**Kick-off: CNC wire bending machine with decoiler**

Suppliers of seat frames, racks and wire baskets ask us for a machine that turns coiled steel wire into finished three-dimensional parts without a second operation. We plan to build 40 a year.

**Work**
- It takes wire of 3 to 10 mm, up to 600 MPa, and may be retooled between diameters.
- Coils weigh up to 1,000 kg and arrive by crane. They have a 470 mm bore, measure up to 800 mm outside and stand up to 580 mm high.
- It straightens, feeds, bends and cuts. Feed speed is at least 60 m/min.
- It bends in any plane and to both hands. Changing the bend plane by 90° takes no more than 0.7 s.
- Finished parts weigh up to 2 kg and may reach 1 m from the wire line in any direction.
- Cut length holds within ±0.5 mm and bend angle within ±0.5°.

**Site**
- The supply is 400 V three-phase, 25 kW.
- Machine, decoiler and coil fit on 3.5 x 5.2 m of floor and under 2.0 m of height. Without coil and fence they weigh less than 3,000 kg.
- The hall is dusty with mill scale and drawing soap. Customers run two shifts, and no bearing should need changing within 4,000 running hours.

**Safety**
- The customer's fence surrounds the machine, and its gate lock plugs into our controls.
- Setters must be able to work with the gate open. The head then moves at less than 0.25 m/s, monitored to PL d of ISO 13849.

**Our means**
We have a general machine builder's shop with machining, fabrication, finishing, wiring and assembly. Regular suppliers cover foundry work, forging, heat treatment, grinding, gears, springs, plastics, rubber, circuit boards and catalogue drives.

Please come back with a layout, the sizing of every axis and a list of what remains to be proved.

**Design reasoning**

**The wire cannot turn**

I start with 10 mm wire at 600 MPa, because it sets every force. A full plastic bend needs 600 x 10³ / 6 = 100 N m. Shearing it needs 0.8 x 600 x 78.5 mm² = 38 kN.

Bends in any plane mean that either the wire or the bending head turns about the wire line. The wire is still joined to a 1,000 kg coil, so turning it would wind twist into it or turn the decoiler too. Cutting blanks first would allow it, but adds a transfer and a gripped end. So the wire stays still, and an arm carries the head round it.

The wire line lies 1,120 mm above the floor, so a part reaching 1 m down stays clear. Wire comes through a hollow spindle and a guide tube to the arm's nose. The head's motors sweep a radius of about 600 mm and clear the floor by about 520.

**An arm that carries its own cutter**

The arm is one ductile iron sand casting with 12 mm walls. A welded box would need curved plates at hub and nose. At 40 a year a pattern is sensible, provided the shape has draft, core openings and machining stock.

A 6 kW servo drives it through 32:1 and a 64/96 gear pair, 48:1 in all. To spare the gearbox I limit it to 1,100 N m rated and 1,900 peak, at 200°/s. I estimate 165 kg for arm and cutter and 55 kg for the head. Their imbalance is about 490 N m and their inertia about 25 kg m². Against gravity that leaves (1,900 - 490) / 25 = 56 rad/s², so 90° takes about 0.5 s. The overhang tilts the crossed roller bearing with some 1.4 kN m. That is an equivalent load near 15 kN, against 173 kN static.

Eight M10 bolts on a 68 mm radius hold the arm by friction: 8 x 19.5 kN x 0.2 x 0.068 m = 2,120 N m. That is only 12% above peak. A spigot centres the arm, and two dowels in radial slots clock it without fighting the spigot.

The cutter could have its crank directly under the knife, 795 mm from the cabinet front. But the head swings in a cradle that begins at 702, and the gearbox is 115 wide. I put the crank at 625 and reach the knife with a lever. The roller then pushes 38 x 80/90 = 33.8 kN. With a 7 mm throw that is 237 N m, against 225 rated and 416 peak. I accept this because the load lasts only part of each turn.

The lever's bush beside the knife takes (38 x 89.5 + 33.8 x 24.5) / 49 = 86 kN. On 70 x 19 mm that is 65 MPa, so it gets a high-tensile bronze bush rated at 100 and a hardened sleeve. The lever is 42CrMo4. Knife and blade are hardened O1 and run 0.2 mm apart.

**Two tools that must turn and disappear**

One spindle would need a tool change or a long detour for each kind of bend. I use two, 81 mm apart, one with a former and finger, the other with twin pins. The whole head swings ±45° about the arm's nose to bring either to the wire.

Both spindles must also drop below it. Moving the complete head would lift its motors every time, so the spindles slide in bronze bushes through 30 mm. Their 30 mm gears mesh with each other, and one of them stays in mesh with a 62 mm pinion.

- **Bend:** the gearbox's rated 140 N m x 27/17 gives 220 N m against the 100 needed.
- **Shift:** the bend pushes back with 100 / 0.065 m = 1.5 kN at 147 mm, or 226 N m. Gravity adds about 43. The 126:1 cycloidal reducer and its motor give 320.
- **Lift:** a 16 x 5 ball screw gives 3 kN for roughly 20 kg of spindles, tools and yoke.

The housing and spindle cover are A356 sand castings. The housing's bores are cut in one holding, since they set the gear centres.

**Pulling straight wire from a heavy coil**

Two pairs of grooved rollers feed the wire. A 5.5 kW servo through 7:1 and 2.6:1 gives 286 N m, or 4.4 kN at the 65 mm pitch radius, and 67 m/min. Each pair is pressed with 12 kN. At a friction of 0.15 they grip 2 x 2 x 12 x 0.15 = 7.2 kN. The wire would therefore slip before the drive's 11 kN peak. A separate measuring wheel resolves 314 mm / 5,000 = 0.06 mm and does not depend on that grip.

The rollers overhang, so each front bearing takes 12 x 88/52 = 20 kN. With 98 kN dynamic capacity it lasts about 19,000 h at full speed.

Two banks of seven rollers straighten in two planes. At 45 mm between neighbours an inner roller takes 4 x 100 / 0.045 = 8.9 kN, which gives at least 4,400 h at full speed.

A free-running reel fails at the first start. A full coil has about 108 kg m². Reaching 1 m/s in 0.1 s at its 0.4 m rim would pull 6.7 kN, more than the feeder's rating. So the table is powered, with 540 N m rated and 810 peak, and a free loop with a sprung dancer evens out the difference. Even at peak torque the coil alone lags by about 0.12 m of wire.

**Frame, wiring and access**

The cabinet is mostly laser-cut plate, welded and stress relieved. Bearing seat, feeder pad, stands and inlet are machined afterwards to one line, because welding would move them. Doors and panels are folded or flat sheet. Gears are hobbed and hardened. Motors, reducers, bearings and controls are bought, except for one small interface board.

Four motors travel with the arm. A slip ring with sixteen 20 A rings serves their four power cores each, and the leads run through the spindle beside the guide tube. The electrical bay has a gasketed door and breathes through filters. A grease line reaches the arm's gears from the rear wall.

Assembly starts with the frame, then arm bearing, spindle and gearbox. Head and arm are built on benches, joined and bolted to the spindle. Slip ring, feeder, straighteners, panels and cables follow, and the decoiler comes last. In service the blade lifts straight off its dowels, and a rear hatch opens the way to slip ring and arm motor.

**Check against the brief**

- **Wire of 3 to 10 mm, 600 MPa:** bend and cut meet it by calculation, the cut at peak torque. The pull that the straighteners ask of the feeder is to be tested. The tooling shown is for 8 mm. Rollers, bushes, tube, blade, knife, guide, tools and dancer spring change with diameter.
- **Coil:** met for size: the carrier's posts measure about 440 mm across in the 470 mm bore and stand 815 mm high, and its ring is 1,110 mm wide. The table bearing carries about 11 kN against 173 kN static. The lifting carrier's strength has to be calculated, and the carrier proof loaded.
- **Feed:** the gearing gives 62 to 67 m/min, depending on where the groove grips the wire. With 10 mm wire that holds only if the straighteners' pull, still to be calculated, stays under the drive's rated 4.4 kN. The table gives 71 m/min even from the innermost layer. Hard starts with a full coil are to be tested.
- **Both hands, any plane:** met, as the slip ring lets the arm turn right round the wire. I expect large bends of the opposite hand to need a half turn of the arm, about 1 s.
- **90° plane change:** about 0.5 s on estimated masses, to be tested.
- **Parts:** 1 m reach met ahead of the tools, with 1.12 m to the floor. Legs bent back towards the arm need a collision check for each part. The 2 kg part is to be tested for whip.
- **No second operation:** to be tested for parts whose last leg is under 190 mm. For these the arm turns until the last bend points out of the open nose guide, and the feeder draws the wire back before the cut. With 8 mm wire the bend can stop at the end of the knife's 6 mm land; with the former's radius and the wire that makes a leg of 6 + 7 + 8 = 21 mm. Each such part needs a collision check, and thin wire may buckle when it is pushed back through the straighteners. Its buckling load over the open 245 mm between feed rollers and measuring wheel has to be worked out; a guide there isn't in the model yet.
- **Accuracy:** to be tested. Gear play alone is 0.17° at the finger spindle and 0.34° at the other.
- **Supply:** met. All motors total 22 kW, and the feed stands still during bends and cuts.
- **Floor, height:** met at about 3.0 x 4.6 m and 1.8 m.
- **Mass:** met at 2,700 kg, to be confirmed on the scale.
- **4,000 h:** met for the feed rollers. The straightening rollers' 4,400 h is a rating that one bearing in ten may miss. Each of the ten inner rollers runs that risk, so at constant full speed and load one of them would more likely than not fail within 4,000 h. The wire moves for only part of the running time, but how much, and the lives of the cutter's and other bearings, must be settled by calculation before release. Bearings that fall short must give way to larger ones, and all are to be tested.
- **Setting speed:** the drives limit rotation to 15°/s. Arm and shift together give about 0.22 m/s at the head. Monitoring is specified to PL d and has to be validated.
- **Gate lock:** met, by a socket in the rear plinth.
- **Dust and scale:** the bay's door is gasketed and the bending spindles have wipers, but the whole is to be tested in a hall.

Weak spots remain. The knife's shoulder on the lever sees an estimated 430 MPa with 10 mm wire, at every cut. Whether its root survives that in fatigue isn't shown; the sum is due before release, and the shoulder must grow thicker if it fails. The hub bolts hold the arm's peak torque only at a friction of 0.2. At 0.15 they slip at 1,590 N m, and the dowels have to catch the arm. This stays open until the joint gets more clamping force or the drive a lower peak limit. The cut lies about 190 mm behind the tools, so a shorter last leg depends on drawing the wire back. The model's motion ends with this: the arm stands at 90°, the bend points out of the nose guide, and the feeder draws the wire back by about 185 mm to the end of the knife's land, ready for the cut.

design.py (build123d, millimetres) builds the pieces and their assembly, and ends with product, the parts list, where each made piece names the folder of its shop programs. Its other words: bodies: what moves as one, the first standing still; joins: how the copies of a body hold; joints: a tree, each at 0 in the pose drawn; stops: copies that meet at the end of a range; loops: pins that close a linkage; couples: gears, screws, belts and cables; followers: pushed along until they touch; springs: their two ends; cables: drawn only; order: each copy with the way it comes from, and how far; show: about six seconds of the product at work; stands: false if it is held, hung or bolted down; mounted: what a wall, door or bench holds; along: threaded on before the wire is fixed; yearly: how many are made in a year; spec: the ratings, loads, sizes and flows of such a product; drives: what moves each axis; tools: tool points with their payload. Part 1 of 7:

FILE: design.py
"""CNC wire bending machine with a rotating arm and a two-spindle head, and its powered decoiler."""

import functools
import math

from build123d import *


# Screws, keys and fits
PITCH = {3: 0.5, 4: 0.7, 5: 0.8, 6: 1, 8: 1.25, 10: 1.5, 12: 1.75, 16: 2, 20: 2.5}
CLEARANCE = {3: 3.4, 4: 4.5, 5: 5.5, 6: 6.6, 8: 9, 10: 11, 12: 13.5, 16: 17.5}
CAP_HEAD = {3: 5.5, 4: 7, 5: 8.5, 6: 10, 8: 13, 10: 16, 12: 18, 16: 24}  # ISO 4762
BUTTON_HEAD = {4: (7.6, 2.2), 5: (9.5, 2.75), 6: (10.5, 3.3), 8: (14, 4.4), 10: (17.5, 5.5)}  # ISO 7380
HEXAGON = {4: (7, 2.8, 3.2), 5: (8, 3.5, 4.7), 6: (10, 4, 5.2), 8: (13, 5.3, 6.8), 12: (18, 7.5, 10.8), 16: (24, 10, 14.8), 20: (30, 12.5, 18)}  # across flats, height of a head and of a nut
SPOT_FACE = {5: 9.5, 6: 11, 8: 15, 10: 18, 12: 20}
KEY = {25: (8, 7, 4), 40: (12, 8, 5)}  # DIN 6885: width, height, depth in the shaft
SPLINE = (16, 19, 21.75, 19.5, 22)  # DIN 5480 22 x 1.25 x 16: teeth, the shaft's root and tip, the hub's tip and root
OUTPUT_FLANGE = (100, 80, 8)  # ISO 9409-1-80-11-M8: pilot, bolt circle, screws and dowel
THINNING = {3: 0.06, 2.5: 0.2}  # of a tooth, by module: the positioning gears run close; the feeder's upper shafts float
PLAY = 0.04  # comes off a shaft that slips in
PRESS = 0.04  # a seat is so much under what is pressed into it
BEARING_FIT = 0.01  # a ground shaft is so much over a ball bearing's bore, or under a needle bearing's
RUNNING_PLAY = 0.06  # comes off a ground shaft that turns and slides in bronze
LEAD = 0.5  # lead-in chamfer
DOWEL_FLOAT = 0.5  # a slot holds its dowel across, and lets it lie so far off either way along

# The wire runs along y. The machine takes 3 to 10 mm; rollers, tube, blade, knife, nose guide, tools and dancer spring are those for 8
WIRE_D, WIRE_Z, WIRE_END, BENT_END = 8, 1120, 2060, 150
TUBE_D, TUBE_WALL, TUBE_REAR = 14, 2.5, 527

# Cabinet
LEFT, RIGHT, DEPTH, HEIGHT, SPLIT = -890, 1110, 460, 1600, 345
MIDDLE = (LEFT + RIGHT) / 2
WALL, PLATE, ROOF_T, SHEET, COVER_T = 25, 20, 12, 3, 2
INNER_WALL_X, TIE_Z = -285, 715
BASE_HALF, FOOT_FLAT, FOOT_RUN, FOOT_Y, WAIST_Y, BASE_REAR = 1015, 115, 175, -175, -70, 470
ANCHORS = [(MIDDLE + side * 940, -142) for side in (-1, 1)]
REAR_ANCHORS = [(MIDDLE + side * 880, 370) for side in (-1, 1)]
JACKS = [(-518, -38), (336, -38)]
FENCE_LUG, FENCE_LUG_T, FENCE_LUG_SCREWS = (RIGHT - 13, RIGHT + 13, -110, -35), 8, [(RIGHT, y) for y in (-79, -51)]
GUSSET_L, GUSSET_H, GUSSET_TOE, GUSSET_X = 128, 48, 16, 915
POST_W, POST_T, POST_TOP, SILL_H = 55, 12, 700, 60
WALL_H = HEIGHT - ROOF_T - PLATE
DOOR_LOW, DOOR_TOP, DOOR_RIGHT, DOOR_NOTCH = 36, 645, 327, 72
KNOB_EDGE, KNOB_Z = 18, (87, 568)
KNOB_X = (LEFT + KNOB_EDGE, SPLIT - POST_W + KNOB_EDGE)
KNOB_SPOTS = [(x, z) for x in KNOB_X for z in KNOB_Z]
SEAM = 3
STITCHES, STITCH_GAP = range(-765, 1000, 210), (105, 2)  # sill and plinth stand on feet, and are welded there
PAD_T, PAD_GAP = 40, 1
PAD = [(-455, -385, 55), (308, -385, 140), (308, 397, 60), (-455, 397, 170)]  # about the wire
SERVICE_WINDOW, SERVICE_SEAM = (-170, 280, 965, 1510), 1  # its two covers meet at the guide tube; the right one comes off beside the feeder
REAR_WINDOW = (-800, -350, 130, 880)  # its door swings under the feed motor
LAP = 25
CABLE_PORT, CABLE_PORT_D = (330, 960), 110
EAR_W, EAR_H, EAR_T, EAR_TOP, EAR_TOE, EAR_SCREWS, EAR_SCREW_Y = 200, 198, 4, 55, 48, (50, 160), 38
FEED_CABLE_AT, FEED_CABLE_D, REMOTE_NIPPLE_AT = (-228, 938), 40, (-228, 1400)  # in the rear wall, clear of the covers
FITTING_L = 20

# Electrical bay
BAY_POST, BAY_POST_WALL, PLINTH_TOP, PANEL_LOW = 40, 5, 88, 90
BAY_POST_X, LEFT_POST_X = RIGHT - SHEET - BAY_POST / 2, SPLIT + SHEET + 1 + BAY_POST / 2
BAY_POST_Y = (SHEET + BAY_POST / 2, DEPTH - SHEET - BAY_POST / 2)
PANEL_SCREW_Z, END_SCREW_Z, PLINTH_SCREW_Z, FLANGE_SCREW_Y = (178, 622, 1046, 1502), (252, 835, 1581), (34, 60), 90
FRONT_SCREWS = [(x, z) for x in (LEFT_POST_X, BAY_POST_X) for z in PANEL_SCREW_Z]
PLINTH_SCREWS = [(y, z) for y in BAY_POST_Y for z in PLINTH_SCREW_Z]
BACKPLATE_Y, BACKPLATE_T, BACKPLATE_Z = SHEET + BAY_POST, 5, (150, 1530)
BEZEL = (8, 452, 992, 1572)
SCREEN_AT, SCREEN, SCREEN_FRAME, SCREEN_CUT = (235, 1307), (301, 376), (325, 398), (280, 350)  # 19 in, upright
SCREEN_SCREWS = [(SCREEN_AT[0] + i * 152, SCREEN_AT[1] + j * 187) for i in (-1, 1) for j in (-1, 1)]
LEGEND, LEGEND_T = (56, 427, 1012, 1072), 1.5
BUTTON_HOLE, BUTTON_Z = 22.3, 1040  # 22 mm panel devices
BUTTON_Y = {"start": 95, "speed": 155, "mode": 235, "stop": 300, "key": 360}
PORT_AT, LAMP_AT, ISOLATOR_AT, ISOLATOR_SHAFT = (398, 975), (236, 660), (335, 652), 8
LAMP_PLATE = (-28, 28, -23, 43)
SHELF_Z, SHELF_OUT, SHELF_Y, SHELF_CHEEK, SHELF_LIP = 957, 285, (20, 430), 90, 22
SHELF_SCREWS = [(y, SHELF_Z - 24) for y in (65, 225, 385)]
PENDANT_AT, PENDANT, PENDANT_MAGNETS = (1047, 1182), (66, 184, 42), [(0, -25), (0, 25)]
PENDANT_WHEEL_AT, PENDANT_STOP_AT = (0, 22), (0, -60)
HOLDER_SCREWS = [(PENDANT_AT[0], PENDANT_AT[1] + z) for z in (-55, 55)]
FAN_AT, VENT_AT, FAN_SIZE, FAN_T, FAN_FLANGE, FAN_HOLES, FAN_WAY = (730, 330), (730, 1440), 180, 65, 7, 152.7, 172
GRILLE, GRILLE_T, GRILLE_FLOOR = (250, 250), 20, 3
GLAND_Z, PENDANT_GLAND_Y, REAR_GLAND_X, GATE_SOCKET_X = 54, 75, (480, 560), 640
HOLDER_DEEP, BAIL_D, BAIL_REACH, BAIL_DROP, BAIL_R = 12, 8, 45, 50, 12

# Hinged doors
HINGE, HINGE_OUT, HINGE_GAP, DOOR_RANGE = (16, 40, 8, 32), 9, 3, 100  # each half's barrel, length, pin and leaf
HINGE_LEAF_T, HINGE_SCREWS = 4, [(-23, -10), (-23, -30)]
LATCH_CASE, LATCH_IN, LATCH_BITE, LATCH_HOLE = (14, 18), 28, 15, 16  # radius and depth; its axis from the frame's edge
BAY_DOOR_LOW, BAY_SILL, BAY_HINGE_Z, REAR_HINGE_Z, HOOD_HINGE_Z = 78, (80, 112, 12), (240, 840, 1440), (250, 760), (1075, 1240)
BAY_LATCHES = [(BAY_POST_X - BAY_POST / 2 - LATCH_IN, z) for z in (400, 1290)]
REAR_LATCHES = [(REAR_WINDOW[1] - LATCH_IN, sum(REAR_HINGE_Z) / 2)]
GASKET, GASKET_LINE = (10, 4.5), (SPLIT + BAY_POST / 2, BAY_POST_X, BAY_SILL[1] - 12, HEIGHT - ROOF_T / 2)

# Bed behind the cabinet
BEAM, BEAM_WALL, BED_TOP, BED_X, BED_END, LEG_Y = 160, 10, 920, (-150, 170), 1830, 1640
FEEDER_Y, GAUGE_Y, BANK_Y, INLET_Y = 695, 1020, (1260, 1606), 1790
INLET_ARC_Y, INLET_ARC_R, INLET_ARC = 2110, 800, (0, 10, 20)  # an arc of pulleys takes the loop into the line
HOOD_Y, HOOD_TOP, HOOD_LOW, HOOD_WINDOW, HOOD_LAP = (916, 1786), 1320, BED_TOP - PLATE, (1010, 1715, 1020, 1295), 15
HOOD_SCREWS = [(y, BED_TOP - PLATE / 2) for y in (940, 1350, 1760)]
HOOD_STOP_AT, HOOD_SWITCH_Z, HOOD_CABLE_AT, HOOD_CABLE_D = (955, 1270), 1100, (1020, 1240), 24
DOOR_SWITCH, DOOR_SWITCH_SCREW = (25, 88, 13), 39
HOOD_LATCHES = [(HOOD_WINDOW[0] + LATCH_IN, 1200)]

# Arm drive; s runs forward from the cabinet's front
ARM_POSE = 15
RING_BORE, RING_OD, RING_W, RING_PITCH = 160, 295, 35, 227.5  # crossed roller bearing
RING_INNER_SCREWS, RING_OUTER_SCREWS, RING_SINK, RING_RELIEF, RING_SEAT, RING_PLAY = 92, 135, 10.8, 244, 5, 0.05
CLOCK = range(0, 360, 30)
ARM_MODULE, ARM_WHEEL_Z, ARM_PINION_Z, ARM_GEAR_FACE = 3, 96, 64, (1, 31)
ARM_CENTRES = ARM_MODULE * (ARM_WHEEL_Z + ARM_PINION_Z) / 2
COVER = [(-230, -195, 45), (72, -195, 10), (188, -33, 10), (188, 368, 35), (-230, 368, 165)]
COVER_H, COVER_ROOM, COVER_LUG_H, COVER_LUG_R, COVER_LUG_OUT = 45, 33, 24, 10, 9
COVER_LUGS = [Location(at, way) for at, way in (((5, 368), 90), ((188, 310), 0), ((188, 0), 0), ((103.5, -151), -35.6), ((-52, -195), -90), ((-230, -100), 180), ((-230, 100), 180))]
FLANGE_D, FLANGE_SINK, HUB_S, NOSE_D, NOSE_S, SPINDLE_BORE, TAIL_D, TAIL_S = 210, 11, 50, 95, 110, 66, 80, -125
HUB_SCREW_R, HUB_SCREW_ANGLES = 68, [22.5 + 45 * k for k in range(8)]
CABLE_SLOT, HUB_DOWEL_ANGLES, TUBE_GUIDE_S, TUBE_GUIDE_T, NIPPLE_AT = 34, (90, 270), 90, 12, (-92, 205)
DOWEL = (12, 32)  # hardened; half of it lies in each piece
SLIP_RING_D, SLIP_RING_Y, SLIP_LEADS_S = 180, (90, 290), -160
SENSOR_TURN, SENSOR_AT, SENSOR_S = -35.6, (176, 6), 64
SENSOR_BLOCK, SENSOR_RIDGE, SENSOR_LEAD_X = (88, 70, 50), (14, 78), 68  # length, reach to the side and height; half width and height
SENSOR_SCREWS = [(x, y) for x in (15, 73) for y in (28, 56)]
SLIP_BRACKET_SCREWS = [(side * 30, SLIP_RING_Y[1] + 40) for side in (-1, 1)]
COVER_SCREWS = [tuple((lug * Pos(COVER_LUG_OUT, 0, 0)).position)[:2] for lug in COVER_LUGS]
SLIP_SCREWS = [(side * 25, -70) for side in (-1, 1)]
FLAG, FLAG_SCREW_Y, FLAG_MAGNET = (64, 26, 3), 16, 10

# Arm: X forward from the cabinet's front, Z from the arm towards the wire
HUB_R, HUB_FRONT, BOSS_R = 150, 95, 85
FACE, PARTING, BACK, ARM_WALL, ARM_BEVEL, BACK_STOCK = -22, -45, -355, 12, 55, 3
ARM_ROWS = [(80, 143, -128, 76), (250, 131, -222, 110), (535, 165, BACK - BACK_STOCK, 120), (760, 165, BACK - BACK_STOCK, 120)]  # X, half width, back, half width of the back
CHANNEL_R, CHANNEL_Z, PIVOT_X, ARM_NOSE_R, CHEEK, CRADLE_R = 55, 11, 840, 88, 842, 138
DECK, NOSE_SEAT, NOSE_UNDER = -80, -135, -132
BACK_OPENING, BACK_PLATE_T, ARM_CABLES_AT, ARM_CABLE_D = (560, 686, 94), 10, [(592, 77.5), (632, 77.5)], 30
BACK_SCREWS = [(x, side * 106) for x in (552, 630, 700) for side in (-1, 1)]
CHEEK_POCKETS = [(side * y, z) for y, z in ((137, -67), (128, -140), (107, -305)) for side in (-1, 1)]
BLOCK_REAR, BLOCK_HALF, BLOCK_NOSE_R, CUTTER_PLATE_END = 573, 108, 76, 750
BLOCK_SCREWS = [(x, side * 96) for x in (611, 688, 718) for side in (-1, 1)]
NOSE_SCREWS = [(790, side * 60) for side in (-1, 1)]
BLOCK_DOWELS = BLOCK_SLOT_AT, BLOCK_HOLE_AT = [(650, y) for y in (-90, 96)]  # pressed into the cutter plate; in arm and nose block one stands in a slot, clear of the seat's wall, and one in a hole
HUB_SLOT_DEPTH, DECK_DOWEL_DEPTH, BLOCK_DOWEL_DEPTH = DOWEL[1] / 2 + 2, 16, 18
CUTTER_PLATE_SCREWS = [(737, side * 55) for side in (-1, 1)]
FLAG_X, CHEEK_POCKET_D, CHEEK_POCKET_DEPTH = SENSOR_S + 2, 26, 20
ARM_THREADS = {size: [(215, side * y) for side in (-1, 1)] for size, y in ((10, 60), (5, 72))}  # for other tooling
CORE_PLUG, CORE_PLUGS_AT = (25, 7), [(590, -148), (590, -305), (484, -240)]  # DIN 443, in the holes through which the sand is cleared from each flank

# Cutter: 38 kN shears 10 mm wire of 600 MPa
THROW, CRANK_X, LEVER_X, BLADE_X, LEVER_T, LEVER_GAP = 7, 625, 715, 795, 30, 0.3
JOURNAL_BEARING, ROLLER_BEARING, ROLLER_D = (40, 47, 16), (55, 63, 28), 88  # HK4016, HK5528; the roller's wall is the rigid housing that a drawn cup needs
MAIN_BUSH = (70, 80, 20)  # next to the knife: 86 kN and 65 MPa with 10 mm wire; the far bush takes 14 kN and 15 MPa
TRUNNION_BUSH, LEVER_FRONT, LEVER_EDGES, LEVER_WAIST, LEVER_PRONGS = (50, 55, 20), 833, (-32, 48), -38, (-58, 67)
SHOULDER_ROOT, POCKET_R, POST_R, KNIFE_HEEL = 10, 3, 10, 8  # the knife's shoulder sees 430 MPa in its root with 10 mm wire; the knife's heel is bevelled to clear it
KNIFE, KNIFE_FOOT, KNIFE_LAND, KNIFE_RELIEF, TOOLING_TOP = (30, 40), -18.5, 6, 15, 10
KNIFE_SCREWS = [(8.5, -11), (21, -11)]  # from the cutting face
BLADE_REAR, BLADE_HALF, BLADE_SEAT, BLADE_FLANGE = 745, 52, 4, 18
BLADE_BORE, BLADE_FUNNEL = WIRE_D + 0.5, 13  # the funnel, of 60 degrees, is wider than the tube's bore
TUBE_FRONT, TUBE_HOLDER_L, TUBE_HOLDER = BLADE_REAR - 0.5, 20, (54, 36, 18, 19)  # the tube ends short of the blade, which lifts straight off; half widths of foot, waist and top, and the foot's height
TUBE_HOLDER_SCREWS = [(TUBE_FRONT - TUBE_HOLDER_L / 2, side * 45) for side in (-1, 1)]
BLADE_SCREWS = [(772, side * 31) for side in (-1, 1)]
BLADE_DOWELS = [(757, side * 40) for side in (-1, 1)]
BLADE_DOWEL_HOLE = DOWEL[0] + 0.05  # D7: any spare blade slips on, and both dowels bear the cut
GUIDE_X, GUIDE_HALF, GUIDE_SEAT, GUIDE_MOUTH = (848, 922), 26, 4, 12.5
GUIDE_SCREWS = [(880, side * 17) for side in (-1, 1)]
CAP_D, CAP_Z = 44, -52
SHIELD_T, SHIELD_R, SHIELD_Y, POST_WINDOW = 3, 132, (-58, 73), (BLADE_X - 10, 840, -42, LEVER_EDGES[1] + 2)
BLOCK_NIPPLES = [(658, side * 49) for side in (-1, 1)]
BLOCK_THREADS = [(x, side * 49) for x in (596, 717) for side in (-1, 1)] + [(610, 49), (702, -49)]  # for other tooling
CRANK_AT = (CRANK_X, THROW)
CRANK_ENDS = (-JOURNAL_BEARING[2], LEVER_T + JOURNAL_BEARING[2] - 1)
KNIFE_X = BLADE_X + 0.2
GROOVE = WIRE_D + 1
KNIFE_BED, BLADE_TOP = -GROOVE / 2 - 1, TOOLING_TOP + 4
LEVER_FACES = (DECK + LEVER_GAP, DECK + LEVER_T - LEVER_GAP)
TRUNNION_ENDS = (DECK - TRUNNION_BUSH[2] + 1, DECK + LEVER_T + MAIN_BUSH[2] - 1)
SLEEVE_BORE, SLEEVE_D, SLEEVE_L = 60, MAIN_BUSH[0] - RUNNING_PLAY - 2 * PRESS, TRUNNION_ENDS[1] - LEVER_FACES[1]  # it swells as it is pressed on, and its bush closes as that is pressed in
TRUNNION_D = (TRUNNION_BUSH[0] - RUNNING_PLAY - PRESS, SLEEVE_BORE + PRESS)  # the far bush closes too

# Head: its own x from the pivot to between the spindles, z as the arm's
BEND_MODULE, SPINDLE_Z, BEND_PINION_Z = 3, 27, 17
SPINDLE_X, SPINDLE_Y = 141.5, BEND_MODULE * SPINDLE_Z / 2
SPINDLES = [(SPINDLE_X, -SPINDLE_Y), (SPINDLE_X, SPINDLE_Y)]
BEND_PINION_AT = (SPINDLE_X - BEND_MODULE * (SPINDLE_Z + BEND_PINION_Z) / 2, -SPINDLE_Y)
LIFT_AT, PLUG_HOLE, STRAIGHT_PLUG_OUT = (80, 50), 23, 50
CLAMP_PORT_TURN, CLAMP_PORT_Z, CLAMP_PORT_R = 112.5, -197, 123  # a key reaches the shift reducer's clamp hub
HEAD_FRONT, BULKHEAD, HEAD_REAR, REAR_PLATE_T = -148, (-181, -206), -350, 14
BARREL_R, COLLAR_R, LOBE_R, CHAMBER_R, CHAMBER_LOBE_R, NOTCH_R = 123, 133, 69, 105, 52, 25
BOSS_TOP, SPINDLE_BOSS_R, COVER_FLANGE_T, ARC_PLATE_T = -72, 50, 12, 10
COVER_DOWEL_D = 8  # pressed into the housing; in the spindle cover one stands in a slot, and one in a hole
SPINDLE_D, SPINDLE_BUSH_D, SPINDLE_BUSH_L, BUSH_SHOULDER_D, WIPER_W = 60, 70, 20, 64, 7  # each spindle turns and strokes in bronze bushes, two at the tool and one behind
BUSH_RETAINER_R, BUSH_RETAINER_T, BUSH_RETAINER_SCREWS = 40, 4, [(SPINDLE_X + side * 29, 0) for side in (-1, 1)]
COLUMN_AT, COLUMN_BUSH, YOKE_BOSS_R, YOKE_BOSS_L = (89, 10), (25, 28, 20), 19, 70  # the yoke's guide takes the moment between ball nut and spindles
SPINDLE_TOP, SPINDLE_GEAR, YOKE_Z, YOKE_R, RETAINER_T = -52, (-226, -256), (-259, -277), 34, 6
TAIL_BEARING = (25, 52, 15)  # 6205
LIFT_RANGE, LIFT_LEAD, LANTERN_L, STOP_ROD_X = (-14, 16), 5, 76, 180
TOOL_D, TOOL_T, TOOL_SCREW_R, FORMER_D, FINGER_D, PIN_OUT, PIN_IN = 72, 30, 21, 14, 12, 15, 17
FINGER_R, TWIN_PIN_R, CROSS_KEY = 26, 13, (10, 8, 45)
FORMER_OFFSET = (FORMER_D + WIRE_D) / 2
SPINDLE_R = math.hypot(SPINDLE_X, SPINDLE_Y)
HEAD_POSE = round(math.degrees(math.atan2(SPINDLE_Y, SPINDLE_X) - math.asin((FORMER_OFFSET + 0.2) / SPINDLE_R)), 1)
LID, LID_AT, LID_TURN, LID_FLAT, LID_SCREWS = (42, 76, 4), -308, 32, 63, [(i * 14, j * 30) for i in (-1, 1) for j in (-1, 1)]
GREASE_PLUG_AT = (15, -166)
LID_PLUG_AT, WAIST_FROM, WAIST_DEPTH, WAIST_R = (0, -18), -215, 4.5, 70
CYCLO_D, CYCLO_FLANGE_D, CYCLO_OUTPUT_D, CYCLO_PILOT_D, CYCLO_RATIO = 130, 159, 118, 50, 126
BRACKET_SCREWS = [(-32, -17), (-32, 17)]
LIFT_BEARING = (12, 32, 16)  # 3201
BRACKET_HOLES, BRACKET_HOLE_D, BRACKET_H = [(12, 30), (12, 62)], 24, 80
SPINDLE_END = YOKE_Z[1] + 0.5
RETAINER_SCREWS = [(SPINDLE_X + side * 20, 0) for side in (-1, 1)]
CYCLO_CARRIER = -168
LIFT_SHOULDER = HEAD_REAR - REAR_PLATE_T + 10
LIFT_TOP, LIFT_NUT_L, LOCK_NUT_L, COUPLING_L = -218, 42, 10, 46
LIFT_THREAD = LIFT_SHOULDER - LIFT_BEARING[2] - LOCK_NUT_L - 2
COUPLING_Z, COUPLING_SCREWS = LIFT_THREAD - 3, [(13.5, -7), (13.5, -36)]  # each hub's clamp screw: off the axis, and from the coupling's front
STOP_ROD_TOP = BULKHEAD[1] - LIFT_RANGE[1]
STOP_ROD_L = STOP_ROD_TOP - HEAD_REAR + LIFT_RANGE[0]
LIFT_MOTOR_Z = HEAD_REAR - REAR_PLATE_T - LANTERN_L
COLUMN_L = BULKHEAD[0] - HEAD_REAR + REAR_PLATE_T - 0.5

# Feeder: its own x along the wire, y up, z out of the housing
FEED_MODULE, FEED_GEAR_Z, FEED_PINION_Z = 2.5, 52, 20
FEED_R, FEED_PITCH = FEED_MODULE * FEED_GEAR_Z / 2, 80
FEED_SHAFTS = [(x, y) for y in (-FEED_R, FEED_R) for x in (-FEED_PITCH, FEED_PITCH)]
FEED_PINION_AT = (0, -FEED_R - math.sqrt((FEED_MODULE * (FEED_GEAR_Z + FEED_PINION_Z) / 2) ** 2 - FEED_PITCH ** 2))
HOUSING_Z, HOUSING_HALF, HOUSING_TOP, HOUSING_FOOT = (-102, -22), 175, 150, (215, 30)
FEED_BEARING = (40, 80, 28)  # sealed spherical rollers, C 98 kN: the front ones carry 20 kN for 19,000 h at full speed
SLIDE, SLIDE_LIP, BRIDGE_T, ROLLER_W, HUB_L, CASE_T, CASE_ROOM = (100, 106), 6, 30, 30, 7, 70, 57
CASE_SCREWS = [(side * 162, y) for side in (-1, 1) for y in (-150, -10, 120)]
HOUSING_MID, HOUSING_T = sum(HOUSING_Z) / 2, HOUSING_Z[1] - HOUSING_Z[0]
BRIDGE_SCREWS = [(x, HOUSING_MID + side * 20) for x in (-148, 0, 148) for side in (-1, 1)]
FOOT_SCREWS = [(i * 196, HOUSING_MID + j * 22) for i in (-1, 1) for j in (-1, 1)]
HOUSING_CLAMPS = [(side * 152, y) for side in (-1, 1) for y in (-110, 55)]
FOOT_DOWELS, FOOT_DOWEL = [(side * 196, HOUSING_MID) for side in (-1, 1)], (10, 40)
FEEDER_PAD, FEEDER_PAD_T, WELD_STOCK = (440, 90), 12, 3  # the stock is milled off once the frame is welded and stress relieved
CASE_NIPPLE = (0, HOUSING_TOP, -HUB_L - ROLLER_W / 2)
MOUTH_D, MOUTH_X, MOUTH_SOCKET, MOUTH_FUNNEL = 22, (-185, -120), 19, (18, 22)  # the funnel's width and length
MOUTH_BLOCK = (-165, -140, -28, 28, 18)  # its ends, its sides and its top
MOUTH_SCREWS = [(sum(MOUTH_BLOCK[:2]) / 2, side * 20) for side in (-1, 1)]
SPRING_STACK, STACK_Z, STACK_SEAT, STACK_CAP_T = (25.4, 50, 19.7), -44, 4, 6  # six discs, 24.6 high when free
SLIDE_TRAVEL = 0.4  # air under a slide block, so that its springs press on the wire
GUARD_OUT, GUARD_BACK, GUARD_LOW, GUARD_SCREWS = 42, -74, -140, [(side * 70, -62) for side in (-1, 1)]
GAUGE_PIVOT_X, GAUGE_HOOK_X, GAUGE_ARM_Z, WHEEL_HALF, WHEEL_HUB, WHEEL_GRUB_Z = -70, 45, (-17.5, -9.5), 6, 14, 10
TRACK_R, TRACK_HALF, TRACK_STUD, TRACK_PITCH = 32, 12, (20, 30), 90  # an inner roller takes 8.9 kN from 10 mm wire
GAUGE_R, GAUGE_Z, BANK_HALF, BANK_SCREWS = 54, (-40, -20), 170, [(side * TRACK_PITCH, y) for side in (-1, 1) for y in (-78, -TRACK_R)]
FIXED_ROLLERS = [(k * TRACK_PITCH, -TRACK_R) for k in (-1.5, -0.5, 0.5, 1.5)]
SET_ROLLERS = [(k * TRACK_PITCH, TRACK_R) for k in (-1, 0, 1)]
BANK_Z, BANK_EDGE, STAND, STAND_Y = (-55, GAUGE_Z[1]), (-98, 65), (80, 30), -55
TRACK_SLIDE, TRACK_LIP, TRACK_SLOT_LOW, PRESSURE_BAR_H, DRAW_BOLT_X = (60, -27, 30), (8, 5), -4, 45, 145  # width, foot and top; overlap and thickness
POST_MID = (sum(BANK_Z) - TRACK_LIP[1]) / 2
SLIDE_LOW, BED_Y = FEED_R - SLIDE[1] / 2 - SLIDE_TRAVEL, BED_TOP - WIRE_Z
HOUSING_LOW = BED_Y + FEEDER_PAD_T
SHAFT_HALF = HOUSING_T / 2 + HUB_L + ROLLER_W - 0.5
FEED_KEY_L, FEED_KEY_Z = 32, HOUSING_T / 2 + 18.5

# Servo motors: flange, length, pilot, bolt circle, screw, shaft, shaft length
SERVO = {180: (215, 114.3, 200, 12, 35, 60), 142: (250, 130, 165, 10, 24, 45), 110: (143, 95, 115, 8, 19, 35),
         87: (145, 80, 100, 6, 19, 30), 80: (138, 70, 90, 6, 19, 30)}
# Planetary gearboxes: body, length, pilot, its height, bolt circle, screw, output, output's end, motor flange, ratio
GEARBOX = {"arm": (160, 165, 110, 30, 145, 12, OUTPUT_FLANGE[0], 46, 180, 32), "feed": (115, 115, 80, 3, 100, 10, 25, 58, 142, 7),
           "cut": (115, 105, 80, 3, 100, 10, 25, 62, 110, 50), "bend": (80, 76, 60, 3, 70, 6, SPLINE[4], 40, 87, 32)}
ARM_PINION_SEAT, ARM_PINION_SINK, ARM_PINION_BORE, SPLINE_L = GEARBOX["arm"][7] - PAD_T, 9, 50, 34
PINION_TEETH, PINION_END, PINION_SCREW_Z = (-210, -272), HEAD_REAR - REAR_PLATE_T + GEARBOX["bend"][3] + 1, -338
PINION_SEAT, PINION_SHOULDER = 21 - PRESS, (18, 2)  # the nose's needle bearing is pressed onto a shoulder: its bore and thickness
FEED_PINION_END, FEED_PINION_SCREW_Z = GEARBOX["feed"][3] + 1 - CASE_T, -50
SERVO_FLANGE_T, PLUG_H = 10, 24

# Units on the backplate: width, height, depth, places (x, z)
UNITS = {"Supply module": (110, 320, 250, [(960, 1260)]), "Large drive": (90, 320, 250, [(850, 1260), (750, 1260)]),
         "Small drive": (55, 320, 250, [(667, 1260), (602, 1260), (537, 1260), (472, 1260)]),
         "Main breaker": (75, 130, 80, [(980, 760)]), "Line filter": (70, 250, 150, [(880, 760)]),
         "Contactor": (55, 110, 125, [(790, 760), (725, 760)]), "Control supply": (85, 125, 125, [(620, 760)]),
         "Safety controller": (90, 100, 120, [(500, 760)]), "Braking resistor": (80, 300, 60, [(980, 380)]),
         "Control breaker": (54, 90, 75, [(690, 560)]), "Terminal block": (300, 60, 50, [(600, 260)]), "Input terminal": (75, 100, 70, [(800, 500)]),
         "Earth bar": (540, 40, 30, [(716, 990)])}
BOARD, BOARD_AT, BOARD_HOLES, STANDOFF_H = (120, 80, 1.6), (560, 500), [(i * 55, j * 35) for i in (-1, 1) for j in (-1, 1)], 10
EARTH_AT, DOOR_EARTH_AT, EARTH_Z = (880, 470), (540, 160), 125  # the studs on frame and panels stand under the backplate
BOARD_HEADERS = [(x, y) for y in (28, -28) for x in (-36, -12, 12, 36)]

# Decoiler, about its table's axis
DECOILER_AT, DECOILER_TURN = (1191, 2261), 27.5
STILE, STILE_X, STILE_Y, STILE_TOP, PAD_FOOT = 80, 490, -725, 1032, (100, 8)
CLAMP_LEVER_AT = (-40, 10)  # from the middle of the deck's rail
ANCHOR_OUT = 75
DECK_TOP, DECK_T, RAIL, RAIL_WALL, TOP_RAIL, WEB_T, DECK_CABLE_AT = 160, 6, 60, 8, (40, 25), 8, (-20, -330)
PEDESTAL, PEDESTAL_TOP, LEG_AT, FRONT_SILL_H, SILL_RIB_X, SILL_NOTCH = 215, 445, (170, 170), 55, (-100, 10), (155, 186, 20)
GEARMOTOR_TURN, GEARMOTOR_Z, GEARMOTOR_SCREW_R, GEARMOTOR_PILOT = -65, 322, 65, 95
TABLE_HUB_T, DISC_R, DISC_T, SPOKE, SPOKE_R, STAY_L, STAY_ANGLE = 15, 260, 12, (40, 12), (150, 570), 138, 57
SPOKE_ANGLES = [16 + 45 * k for k in range(8)]
HOOP_D, LOW_HOOP_D, LOW_HOOP_R = 27, 12, 550
DISC_Z = PEDESTAL_TOP + RING_W + TABLE_HUB_T
CARRIER_Z = DISC_Z + DISC_T + SPOKE[1]
CARRIER_TURN, CARRIER_R, CARRIER_RING_T, BAR, BAR_WALL = 8, 555, 8, 50, 3
ARCH_R, SHOULDER, ARCH_TOP, BRACE, BRACE_Z = 195, 72, 1456, 25, (1187, 1098)
EYE, EYE_HOLE, EYE_T = (130, 154), 84, 15
COIL_R, COIL_H = (235, 292), 580
CAP_T, CAP_HALF, PULLEY_OUT, PULLEY_H, PULLEY_GROOVE, STOP_BUTTON_Z = 12, 105, 28, 40, (30.5, 20), 782  # groove: radius and height of the wire's centre
PULLEY_R, KEEPER_T, GUIDE_PIN_R, GUIDE_PIN_HOLE = 42, 3, 55, 12.5  # a pin drops in outside each pulley's rim, through the keeper plate on top
LOOP_SLANT, DANCER_PIN_TURN = 46, 88  # the wire's loop passes the posts so many degrees off the line between them
SENSOR_BAR, SENSOR_BAR_TURN, WIRE_SENSOR_X, SENSOR_H = (40, 124, 24, 49, 35), -40, 58, 24  # the bar's ends, sides and height, from the left pulley and along the wire
REAR_STILE_Y, REAR_STILE_TOP, REAR_RAIL_FROM = 920, 900, 100  # the dancer's post, behind the coil and under the loop
REAR_CAP, REAR_HOLE_Z = (-145, 60, -75, 165), (50, REAR_STILE_TOP - 60)
DANCER_TURN, DANCER_L, DANCER, DANCER_RANGE = -5, 380, (50, 20), 55  # it swings inwards, and its pulley stays outside the carrier's ring
DANCER_TAIL, DANCER_HEEL, DANCER_HEEL_AT, RISER = 140, 38, (-4, 0), (40, 3, 70)  # on its riser the wire tilts the arm as much one way as the spring does the other
DANCER_HOOK, DANCER_ANCHOR, BUFFER = (150, 0), (270, 290), (50, 20)
DANCER_STOP = (-105, (DANCER[0] + BUFFER[0]) / 2)
DANCER_HOLES = [(DANCER_L, 0), (25 - DANCER_TAIL, 0)]  # one drains the riser, the other hangs it for coating
DANCER_SENSOR, TANGLE_SWITCH = [Rot(Z=angle) * Pos(r, 0, 0) * Rot(Z=90) for angle, r in ((55, 57), (125, DANCER_TAIL + 18))]
PIVOT_SCREW, DANCER_PIVOT_SCREW, PIVOT_SHOULDER = (16, 12, 18, 24, 11), (25, 20, 27, 36, 16), 25  # ISO 7379: shoulder, thread and its length, head and its height
PIVOT_BUSH, DANCER_BUSH, PIVOT_FLANGE = (22, 10), (32, 10), 2
STILE_L = STILE_TOP - PAD_FOOT[1]
STILE_IN, STILE_REAR, STILE_FRONT = STILE_X - STILE / 2, STILE_Y + STILE / 2, STILE_Y - STILE / 2
PEDESTAL_H = PEDESTAL_TOP - PLATE - DECK_TOP
WEB_ENDS = (PEDESTAL, -PEDESTAL), (STILE_IN + 12, STILE_REAR)
STOP_PLATE_SCREWS = (-36, 200)
TABLE_SHAFT_Z, TABLE_KEY_L, TABLE_BOSS, TABLE_PAD_R = (PEDESTAL_TOP - 85, DISC_Z - 0.5), 125, 45, (112, 148)
PEG, PEG_SPIGOT, PEG_R, PEG_PLAY = (25, 50, 30), 16, 532, 1.5  # diameter, height and the foot under its point; a pair straddles each foot bar, just inside the carrier's ring
PEG_PLATE, PEG_Y = (505, 560, -58), (BAR + PEG[0]) / 2 + PEG_PLAY  # its ends and its free side, about the foot bar
PEG_SPOTS = [(math.sqrt(PEG_R ** 2 - PEG_Y ** 2), side * PEG_Y) for side in (-1, 1)]
TABLE_KEY_Z = TABLE_SHAFT_Z[0] + 4 + TABLE_KEY_L / 2
SPOKE_BEND_R = 20
CARRIER_IN = math.floor(10 * math.sqrt((CARRIER_R - CARRIER_RING_T) ** 2 - (BAR / 2) ** 2)) / 10
ARCH_FLAT = ARCH_R - SHOULDER
DANCER_STOPS = [(DANCER_STOP[0], -DANCER_STOP[1]), tuple((Rot(Z=-DANCER_RANGE) * Pos(*DANCER_STOP, 0)).position)[:2]]
SENSOR_HOLES = [(-10, 0), (10, 0)]
DANCER_SENSOR_SCREWS = [tuple((sensor * Pos(*at, 0)).position)[:2] for sensor in (DANCER_SENSOR, TANGLE_SWITCH) for at in SENSOR_HOLES]
WIRE_SENSOR_SCREWS = [(x, sum(SENSOR_BAR[2:4]) / 2) for x in (85, 113)]
GUIDE_PIN = (12, 110, 40, 18)  # rod, upright, hook, bend radius
GAUGE_SPRING, DANCER_SPRING, GAUGE_SPRING_Z, DANCER_SPRING_Z = (16, 2), (60, 8), -55.5, 54  # outside and wire
DANCER_COILS, DANCER_STRETCH = 30, 22  # 9.9 N/mm, 220 to 1,590 N: the dancer swings as the wire's pull rises from 60 to 460 N; uncoiling takes 194 N with 8 mm wire, 379 N with 10
GAUGE_HOOK, GAUGE_ANCHOR = (GAUGE_HOOK_X, GAUGE_R), (GAUGE_HOOK_X, -40)
GAUGE_POST, DANCER_POST = 8, 16  # each eye goes round a screw
GAUGE_SPRING_L, DANCER_SPRING_L = math.dist(GAUGE_HOOK, GAUGE_ANCHOR) + GAUGE_POST + GAUGE_SPRING[1], math.dist(DANCER_HOOK, DANCER_ANCHOR) + DANCER_POST + DANCER_SPRING[1]
GEARMOTOR_TOP = PEDESTAL_TOP - PLATE


# Frames
FRONT = Plane.XZ.location
SIDE = Plane.YZ.location
REAR = Plane((0, 0, 0), x_dir=(-1, 0, 0), z_dir=(0, 1, 0)).location
HUB = Pos(0, 0, WIRE_Z) * FRONT
SPINDLE = HUB * Rot(Z=-ARM_POSE)
ARM = Pos(0, 0, WIRE_Z) * Rot(Y=ARM_POSE) * Plane((0, 0, 0), x_dir=(0, -1, 0), z_dir=(1, 0, 0)).location
HEAD = ARM * Pos(PIVOT_X, 0, 0) * Rot(Z=HEAD_POSE)
FEEDER = Pos(0, FEEDER_Y, WIRE_Z) * SIDE
GAUGE = Pos(0, GAUGE_Y, WIRE_Z) * SIDE
BANKS = [Pos(0, BANK_Y[0], WIRE_Z) * SIDE, Pos(0, BANK_Y[1], WIRE_Z) * Rot(Z=-90)]
SENSOR_ON_HUB = Rot(Z=SENSOR_TURN) * Pos(*SENSOR_AT, 0)
SENSOR = HUB * SENSOR_ON_HUB
DECOILER = Pos(*DECOILER_AT, 0) * Rot(Z=DECOILER_TURN)
CARRIER = DECOILER * Rot(Z=CARRIER_TURN)
CAPS = [DECOILER * Pos(side * STILE_X, STILE_Y, STILE_TOP) for side in (-1, 1)]
SENSOR_BAR_ON_CAP = Pos(-PULLEY_OUT, 0, CAP_T) * Rot(Z=SENSOR_BAR_TURN)
REAR_CAP_AT = DECOILER * Pos(0, REAR_STILE_Y, REAR_STILE_TOP)
DANCER_ON_CAP = Pos(0, 0, PLATE) * Rot(Z=DANCER_TURN)
DOWN = (Align.CENTER, Align.CENTER, Align.MAX)
UP = (Align.CENTER, Align.CENTER, Align.MIN)
LIDS = [Pos(x, y, LID_AT) * Rot(Z=math.copysign(LID_TURN, y)) * Pos(LID_FLAT, 0, 0) * SIDE for x, y in SPINDLES]
GREASE_PLUG = Pos(SPINDLE_X + LOBE_R - 2, *GREASE_PLUG_AT) * SIDE
CLAMP_PORT = Rot(Z=CLAMP_PORT_TURN) * Pos(CLAMP_PORT_R, 0, CLAMP_PORT_Z) * SIDE
BRACKET = Pos(-5, -88, HEAD_REAR - REAR_PLATE_T) * Rot(X=180)


# Screws and dowels on circles
def ring(radius, angles, centre=(0, 0)):
    return [(centre[0] + radius * math.cos(math.radians(a)), centre[1] + radius * math.sin(math.radians(a))) for a in angles]


def corners(circle_d, centre=(0, 0)):
    return ring(circle_d / 2, (45, 135, 225, 315), centre)


def on_lobes(radius, angles):
    return [p for (x, y) in SPINDLES for p in ring(radius, [math.copysign(a, y) for a in angles], (x, y))]


CYCLO_OUTPUT_SCREWS = ring(44, range(0, 360, 60))
HUB_SCREWS = [(HUB_S, -v, u) for u, v in ring(HUB_SCREW_R, HUB_SCREW_ANGLES)]
HUB_DOWELS = ring(HUB_SCREW_R, HUB_DOWEL_ANGLES)
PINION_DOWEL, *PINION_SCREWS = ring(OUTPUT_FLANGE[1] / 2, CLOCK)
FAN_SCREWS, VENT_SCREWS = [corners(FAN_HOLES * math.sqrt(2), at) for at in (FAN_AT, VENT_AT)]
COVER_SCREW_SPOTS = on_lobes(61, (0, 42, 78, 112)) + [(SPINDLE_X + 61, 0)]
COVER_DOWELS = COVER_SLOT_AT, COVER_HOLE_AT = on_lobes(61, (21,))
ARC_SCREWS = ring(121, range(60, 301, 24))
REAR_SCREWS = on_lobes(60.5, (0, 72)) + ring(114.5, (62, 90, 135, 180, 225, 270, 298))
REAR_DOWELS = ring(114.5, (112, 203))
CYCLO_CASE_SCREWS = ring(72.5, range(0, 360, 45))
NUT_SCREWS = corners(38, LIFT_AT)
ENCODER_SCREWS = ring(24, (90, 210, 330))
GEARMOTOR_SCREWS = ring(GEARMOTOR_SCREW_R, [GEARMOTOR_TURN + 45 + 90 * k for k in range(4)])


# Places, outlines and holes
def seats(points, z=0, way=1):
    """Places on the level z that look up, or down."""
    return [Location((x, y, z), (0 if way > 0 else 180, 0, 0)) for x, y in points]


def facing(way, points):
    return [Plane(p, z_dir=way).location for p in points]


def within(frame, places):
    return [frame * p for p in places]


def raised(places, height):
    return [p * Pos(0, 0, height) for p in places]


def rounded(*points):
    """A face through corners (x, y) or (x, y, radius)."""
    edges, ends = [], []
    for before, corner, after in zip(points[-1:] + points[:-1], points, points[1:] + points[:1]):
        at = Vector(*corner[:2])
        a, b = (Vector(*before[:2]) - at).normalized(), (Vector(*after[:2]) - at).normalized()
        radius, half = corner[2] if len(corner) > 2 else 0, math.radians(a.get_angle(b)) / 2
        reach = radius / math.tan(half) if radius else 0
        ends.append((at + a * reach, at + b * reach))
        if radius:
            edges.append(Edge.make_three_point_arc(ends[-1][0], at + (a + b).normalized() * (radius / math.sin(half) - radius), ends[-1][1]))
    edges += [Edge.make_line(a[1], b[0]) for a, b in zip(ends, ends[1:] + ends[:1]) if (a[1] - b[0]).length > 1e-6]
    face = Face(Wire.combine(edges)[0])
    return face if face.normal_at().Z > 0 else -face


def panel(x0, x1, y0, y1, radius=0):
    return rounded((x0, y0, radius), (x1, y0, radius), (x1, y1, radius), (x0, y1, radius))


def mirrored(*points):
    """An outline that is the same on both sides of the x axis."""
    return rounded(*points, *[(p[0], -p[1], *p[2:]) for p in points[::-1] if p[1]])


def slab(face, z0, z1, mode=Mode.ADD):
    extrude(Pos(0, 0, z0) * face, amount=z1 - z0, dir=(0, 0, 1), mode=mode)


def turned(*points, at=(0, 0), mode=Mode.ADD):
    """Revolves a profile of (radius, z) about an upright axis."""
    revolve(Pos(*at, 0) * (Plane.XZ * rounded(*points)), Axis((*at, 0), (0, 0, 1)), mode=mode)


def bore(places, d, depth, lead=0):
    with Locations(*places):
        Cylinder(d / 2, depth, align=DOWN, mode=Mode.SUBTRACT)
        if lead:
            Cone(d / 2, d / 2 + lead, lead, align=DOWN, mode=Mode.SUBTRACT)


def slot_outline(d, lead=0):
    half, reach = (d + PLAY) / 2 + lead, d / 2 + DOWEL_FLOAT + lead
    return panel(-half, half, -reach, reach, half)


def dowel_slot(places, d, depth):
    """It runs along y, and has a lead-in."""
    for place in places:
        extrude(place * slot_outline(d), amount=-depth, mode=Mode.SUBTRACT)
        loft([place * slot_outline(d, LEAD), place * Pos(0, 0, -LEAD) * slot_outline(d)], ruled=True, mode=Mode.SUBTRACT)


def tap(places, size, depth, drilled=None, pitch=None):
    """A thread at its major diameter, and the tap drill beyond it."""
    bore(places, size, depth)
    if drilled != depth:
        bore(places, size - (pitch or PITCH[size]), drilled or depth + 2 * PITCH[size])


def tap_through(places, size, depth):
    tap(places, size, depth, depth)


def counterbore(places, size, depth, sunk):
    bore(places, CLEARANCE[size], depth)
    bore(places, SPOT_FACE[size], sunk)


def keyway(shaft_d, z0, z1):
    width, height, depth = KEY[shaft_d]
    slab(panel(0, shaft_d / 2 + height - depth + 0.3, -width / 2, width / 2), z0, z1, Mode.SUBTRACT)


def key_seat(shaft_d, z, length):
    width, _, depth = KEY[shaft_d]
    extrude(Plane((shaft_d / 2 - depth, 0, z), x_dir=(0, 0, 1), z_dir=(1, 0, 0)) * panel(-length / 2, length / 2, -width / 2, width / 2, width / 2), amount=depth, mode=Mode.SUBTRACT)

def fold(a, b, t, leg, angle=90, radius=None):
    """A flange on the edge a-b of a sheet that lies left of it, from z = 0 to t; a positive angle folds up."""
    a, b, radius, up = Vector(*a), Vector(*b), radius or t, math.copysign(1, angle)
    out, turn = Vector((b - a).Y, -(b - a).X).normalized(), math.radians(abs(angle))
    centre = a + Vector(0, 0, t + radius if up > 0 else -radius)
    on = lambda r, k: centre + out * (r * math.sin(turn * k)) - Vector(0, 0, up * r * math.cos(turn * k))
    way = (out * math.cos(turn) + Vector(0, 0, up * math.sin(turn))) * leg
    arcs = [Edge.make_three_point_arc(on(r, 0), on(r, 0.5), on(r, 1)) for r in (radius, radius + t)]
    tip = [on(radius, 1), on(radius, 1) + way, on(radius + t, 1) + way, on(radius + t, 1)]
    lines = [Edge.make_line(p, q) for p, q in [(on(radius, 0), on(radius + t, 0)), *zip(tip, tip[1:])]]
    extrude(Face(Wire.combine(arcs + lines)[0]), amount=(b - a).length, dir=(b - a).normalized())


def box_tube(width, height, wall, length, start=0, end=0):
    """Hollow section along z; the ends may be mitred across its width."""
    extra = width if start or end else 0
    slab(panel(-width / 2, width / 2, -height / 2, height / 2, 1.5 * wall), -extra, length + extra)
    slab(panel(wall - width / 2, width / 2 - wall, wall - height / 2, height / 2 - wall, 0.5 * wall), -extra, length + extra, Mode.SUBTRACT)
    if extra:
        split(bisect_by=Plane((0, 0, 0), z_dir=(-math.tan(math.radians(start)), 0, 1)), keep=Keep.TOP)
        split(bisect_by=Plane((0, 0, length), z_dir=(-math.tan(math.radians(end)), 0, 1)), keep=Keep.BOTTOM)


def teeth(module, count):
    """Involute spur teeth of 20 degrees, with a tooth on +x."""
    pitch, pressure = module * count / 2, math.radians(20)
    base, root, tip = pitch * math.cos(pressure), pitch - 1.25 * module, pitch + module
    involute = lambda angle: math.tan(angle) - angle
    half = lambda r: (math.pi * module / 2 - THINNING[module]) / (2 * pitch) + involute(pressure) - involute(math.acos(min(base / r, 1)))
    at = lambda r, angle: Vector(r * math.cos(angle), r * math.sin(angle))
    start, step, edges = max(base, root), 2 * math.pi / count, []
    radii = [start + (tip - start) * (k / 5) ** 1.5 for k in range(6)]
    for k in range(count):
        for side in (-1, 1):
            edges.append(Edge.make_spline([at(r, k * step + side * half(r)) for r in radii]))
            if start > root:
                edges.append(Edge.make_line(at(root, k * step + side * half(start)), at(start, k * step + side * half(start))))
        edges.append(Edge.make_three_point_arc(at(tip, k * step - half(tip)), at(tip, k * step), at(tip, k * step + half(tip))))
        edges.append(Edge.make_three_point_arc(at(root, k * step + half(start)), at(root, (k + 0.5) * step), at(root, (k + 1) * step - half(start))))
    return Face(Wire.combine(edges)[0])


def spline_corners(inner, outer, play=0):
    """The involute flanks of 30 degrees are drawn straight."""
    count, pitch_r = SPLINE[0], sum(SPLINE[1:]) / 8
    half = lambda r: math.degrees((math.pi * pitch_r / (2 * count) + play - (r - pitch_r) * math.tan(math.radians(30))) / r)
    return [ring(d / 2, [360 * k / count + side * half(d / 2)])[0] for k in range(count) for side, d in ((-1, inner), (-1, outer), (1, outer), (1, inner))]


def meshed(turn, way, count, mate):
    """The turn of a wheel of `mate` teeth that lies towards `way` from one of `count` teeth."""
    return way + 180 + 180 / mate - (turn - way) * count / mate


# Frame
def service_screws(*sides):
    """Of the left (-1) and the right (1) cover."""
    z0, z1 = SERVICE_WINDOW[2:]
    outer = [(SERVICE_WINDOW[side > 0] + side * LAP / 2, z) for side in sides for z in (z0, z1)]
    return outer + [(side * LAP / 2, z) for side in sides for z in (z0 - LAP / 2, z1 + LAP / 2)]


def ear_screws():
    return [(x, EAR_SCREW_Y) for k in EAR_SCREWS for x in (LEFT + k, RIGHT - k)]


def make_base_plate():
    edge = [(BASE_HALF - FOOT_FLAT - FOOT_RUN, WAIST_Y, 30), (BASE_HALF - FOOT_FLAT, FOOT_Y, 30), (BASE_HALF, FOOT_Y, 10), (BASE_HALF, BASE_REAR, 10)]
    with BuildPart() as plate:
        with BuildSketch():
            add(rounded(*[(MIDDLE + x, y, r) for x, y, r in edge], *[(MIDDLE - x, y, r) for x, y, r in edge[::-1]]))
        extrude(amount=PLATE)
        bore(seats(ANCHORS, PLATE), 34, PLATE)
        bore(seats(REAR_ANCHORS, PLATE), 24, PLATE)
        tap_through(seats(JACKS, PLATE), 16, PLATE)
        tap_through(seats(FENCE_LUG_SCREWS, PLATE), 8, PLATE)
    return plate.part


def make_fence_lug():
    """The fence's foot stands against it."""
    with BuildPart() as lug:
        slab(panel(*FENCE_LUG, 3), 0, FENCE_LUG_T)
        bore(seats(FENCE_LUG_SCREWS, FENCE_LUG_T), CLEARANCE[8], FENCE_LUG_T)
    return lug.part


def make_gusset():
    with BuildPart() as gusset:
        with BuildSketch():
            Polygon((0, 0), (0, GUSSET_H), (-20, GUSSET_H), (-GUSSET_L, GUSSET_TOE), (-GUSSET_L, 0), align=None)
        extrude(amount=PLATE)
    return gusset.part


def make_door_post():
    with BuildPart() as post:
        slab(panel(0, POST_W, 0, POST_TOP - PLATE), 0, POST_T)
        tap_through(seats([(KNOB_EDGE, z - PLATE) for z in KNOB_Z], POST_T), 8, POST_T)
    return post.part


def stitch_gaps(left, low, t):
    with Locations(*[(x - left, low) for x in STITCHES]):
        Box(*STITCH_GAP, t, align=Align.MIN, mode=Mode.SUBTRACT)


def make_sill():
    with BuildPart() as sill:
        slab(panel(0, SPLIT - LEFT - 2 * POST_W, 0, SILL_H), 0, POST_T)
        stitch_gaps(LEFT + POST_W, 0, POST_T)
    return sill.part


def side_wall():
    front, rear, top = PLATE + POST_T, DEPTH - WALL, PLATE + WALL_H
    slab(rounded((front, PLATE), (rear, PLATE), (rear, top), (PLATE, top), (PLATE, POST_TOP + 2), (front, POST_TOP + 2)), 0, WALL)


def make_end_wall():
    with BuildPart() as wall:
        side_wall()
    return wall.part


def make_partition():
    with BuildPart() as wall:
        side_wall()
        bore(seats([CABLE_PORT], WALL), CABLE_PORT_D, WALL)
        tap_through(seats([(FLANGE_SCREW_Y, z) for z in PANEL_SCREW_Z], WALL), 6, WALL)
    return wall.part


def make_inner_wall():
    with BuildPart() as wall:
        slab(panel(PAD_T, DEPTH - WALL, PLATE, PLATE + WALL_H, 2), 0, WALL)
    return wall.part


def make_tie_plate():
    with BuildPart() as plate:
        slab(panel(0, INNER_WALL_X - LEFT - WALL, PAD_T, DEPTH - WALL, 2), 0, WALL)
    return plate.part


def hinge_seats():
    return facing((0, 1, 0), [(x, HINGE_LEAF_T - SHEET, z) for x, z in HINGE_SCREWS])


def hinge_screws(*doors):
    return [hinge * seat for door in doors for hinge in HINGES[door] for seat in hinge_seats()]


def make_rear_wall():
    with BuildPart() as wall:
        with BuildSketch():
            add(panel(LEFT, SPLIT, PLATE, HEIGHT))
            for window in (SERVICE_WINDOW, REAR_WINDOW):
                add(panel(*window, 40), mode=Mode.SUBTRACT)
        extrude(amount=WALL)
        tap_through(seats(service_screws(-1, 1) + [REMOTE_NIPPLE_AT], WALL), 6, WALL)
        bore(seats([FEED_CABLE_AT], WALL), FEED_CABLE_D, WALL)
        tap(seats([(seat.position.X, seat.position.Z) for seat in hinge_screws("bay", "rear")], 0, -1), 5, 10)
    return wall.part


def make_front_plate():
    with BuildPart() as plate:
        with BuildSketch():
            add(panel(LEFT, SPLIT - 5, DOOR_TOP + SEAM - WIRE_Z, HEIGHT - WIRE_Z, 2))
            add(rounded(*[(x + math.copysign(PAD_GAP, x), y + math.copysign(PAD_GAP, y), r + PAD_GAP) for x, y, r in PAD[2:]], *[(x + math.copysign(PAD_GAP, x), y, r + PAD_GAP) for x, y, r in PAD[:2]]), mode=Mode.SUBTRACT)
        extrude(amount=-PLATE)
    return plate.part


def make_bearing_plate():
    _, _, pilot, _, circle, screw, *_ = GEARBOX["arm"]
    pinion = (0, ARM_CENTRES)
    with BuildPart() as plate:
        with BuildSketch():
            add(rounded(*PAD))
        extrude(amount=-PAD_T)
        bore(seats([(0, 0)]), RING_RELIEF, PAD_T)
        bore(seats([(0, 0)], -PAD_T, -1), RING_OD + RING_PLAY, RING_SEAT, 1)
        tap(seats(ring(RING_OUTER_SCREWS, CLOCK), RING_SEAT - PAD_T, -1), 10, 20)
        bore(seats([pinion], -PAD_T, -1), pilot, PAD_T, 1)
        counterbore(seats(corners(circle, pinion)), screw, PAD_T, 13)
        tap(seats(COVER_SCREWS), 8, 20, PAD_T)
        tap(seats([NIPPLE_AT], -PAD_T, -1), 6, 10, PAD_T)  # grease to the pinion's teeth
        tap(within(SENSOR_ON_HUB, seats(SENSOR_SCREWS)), 8, 20)
        bore(within(SENSOR_ON_HUB, seats([(SENSOR_LEAD_X, 0)])), 14, PAD_T)  # sensor cable
    return plate.part
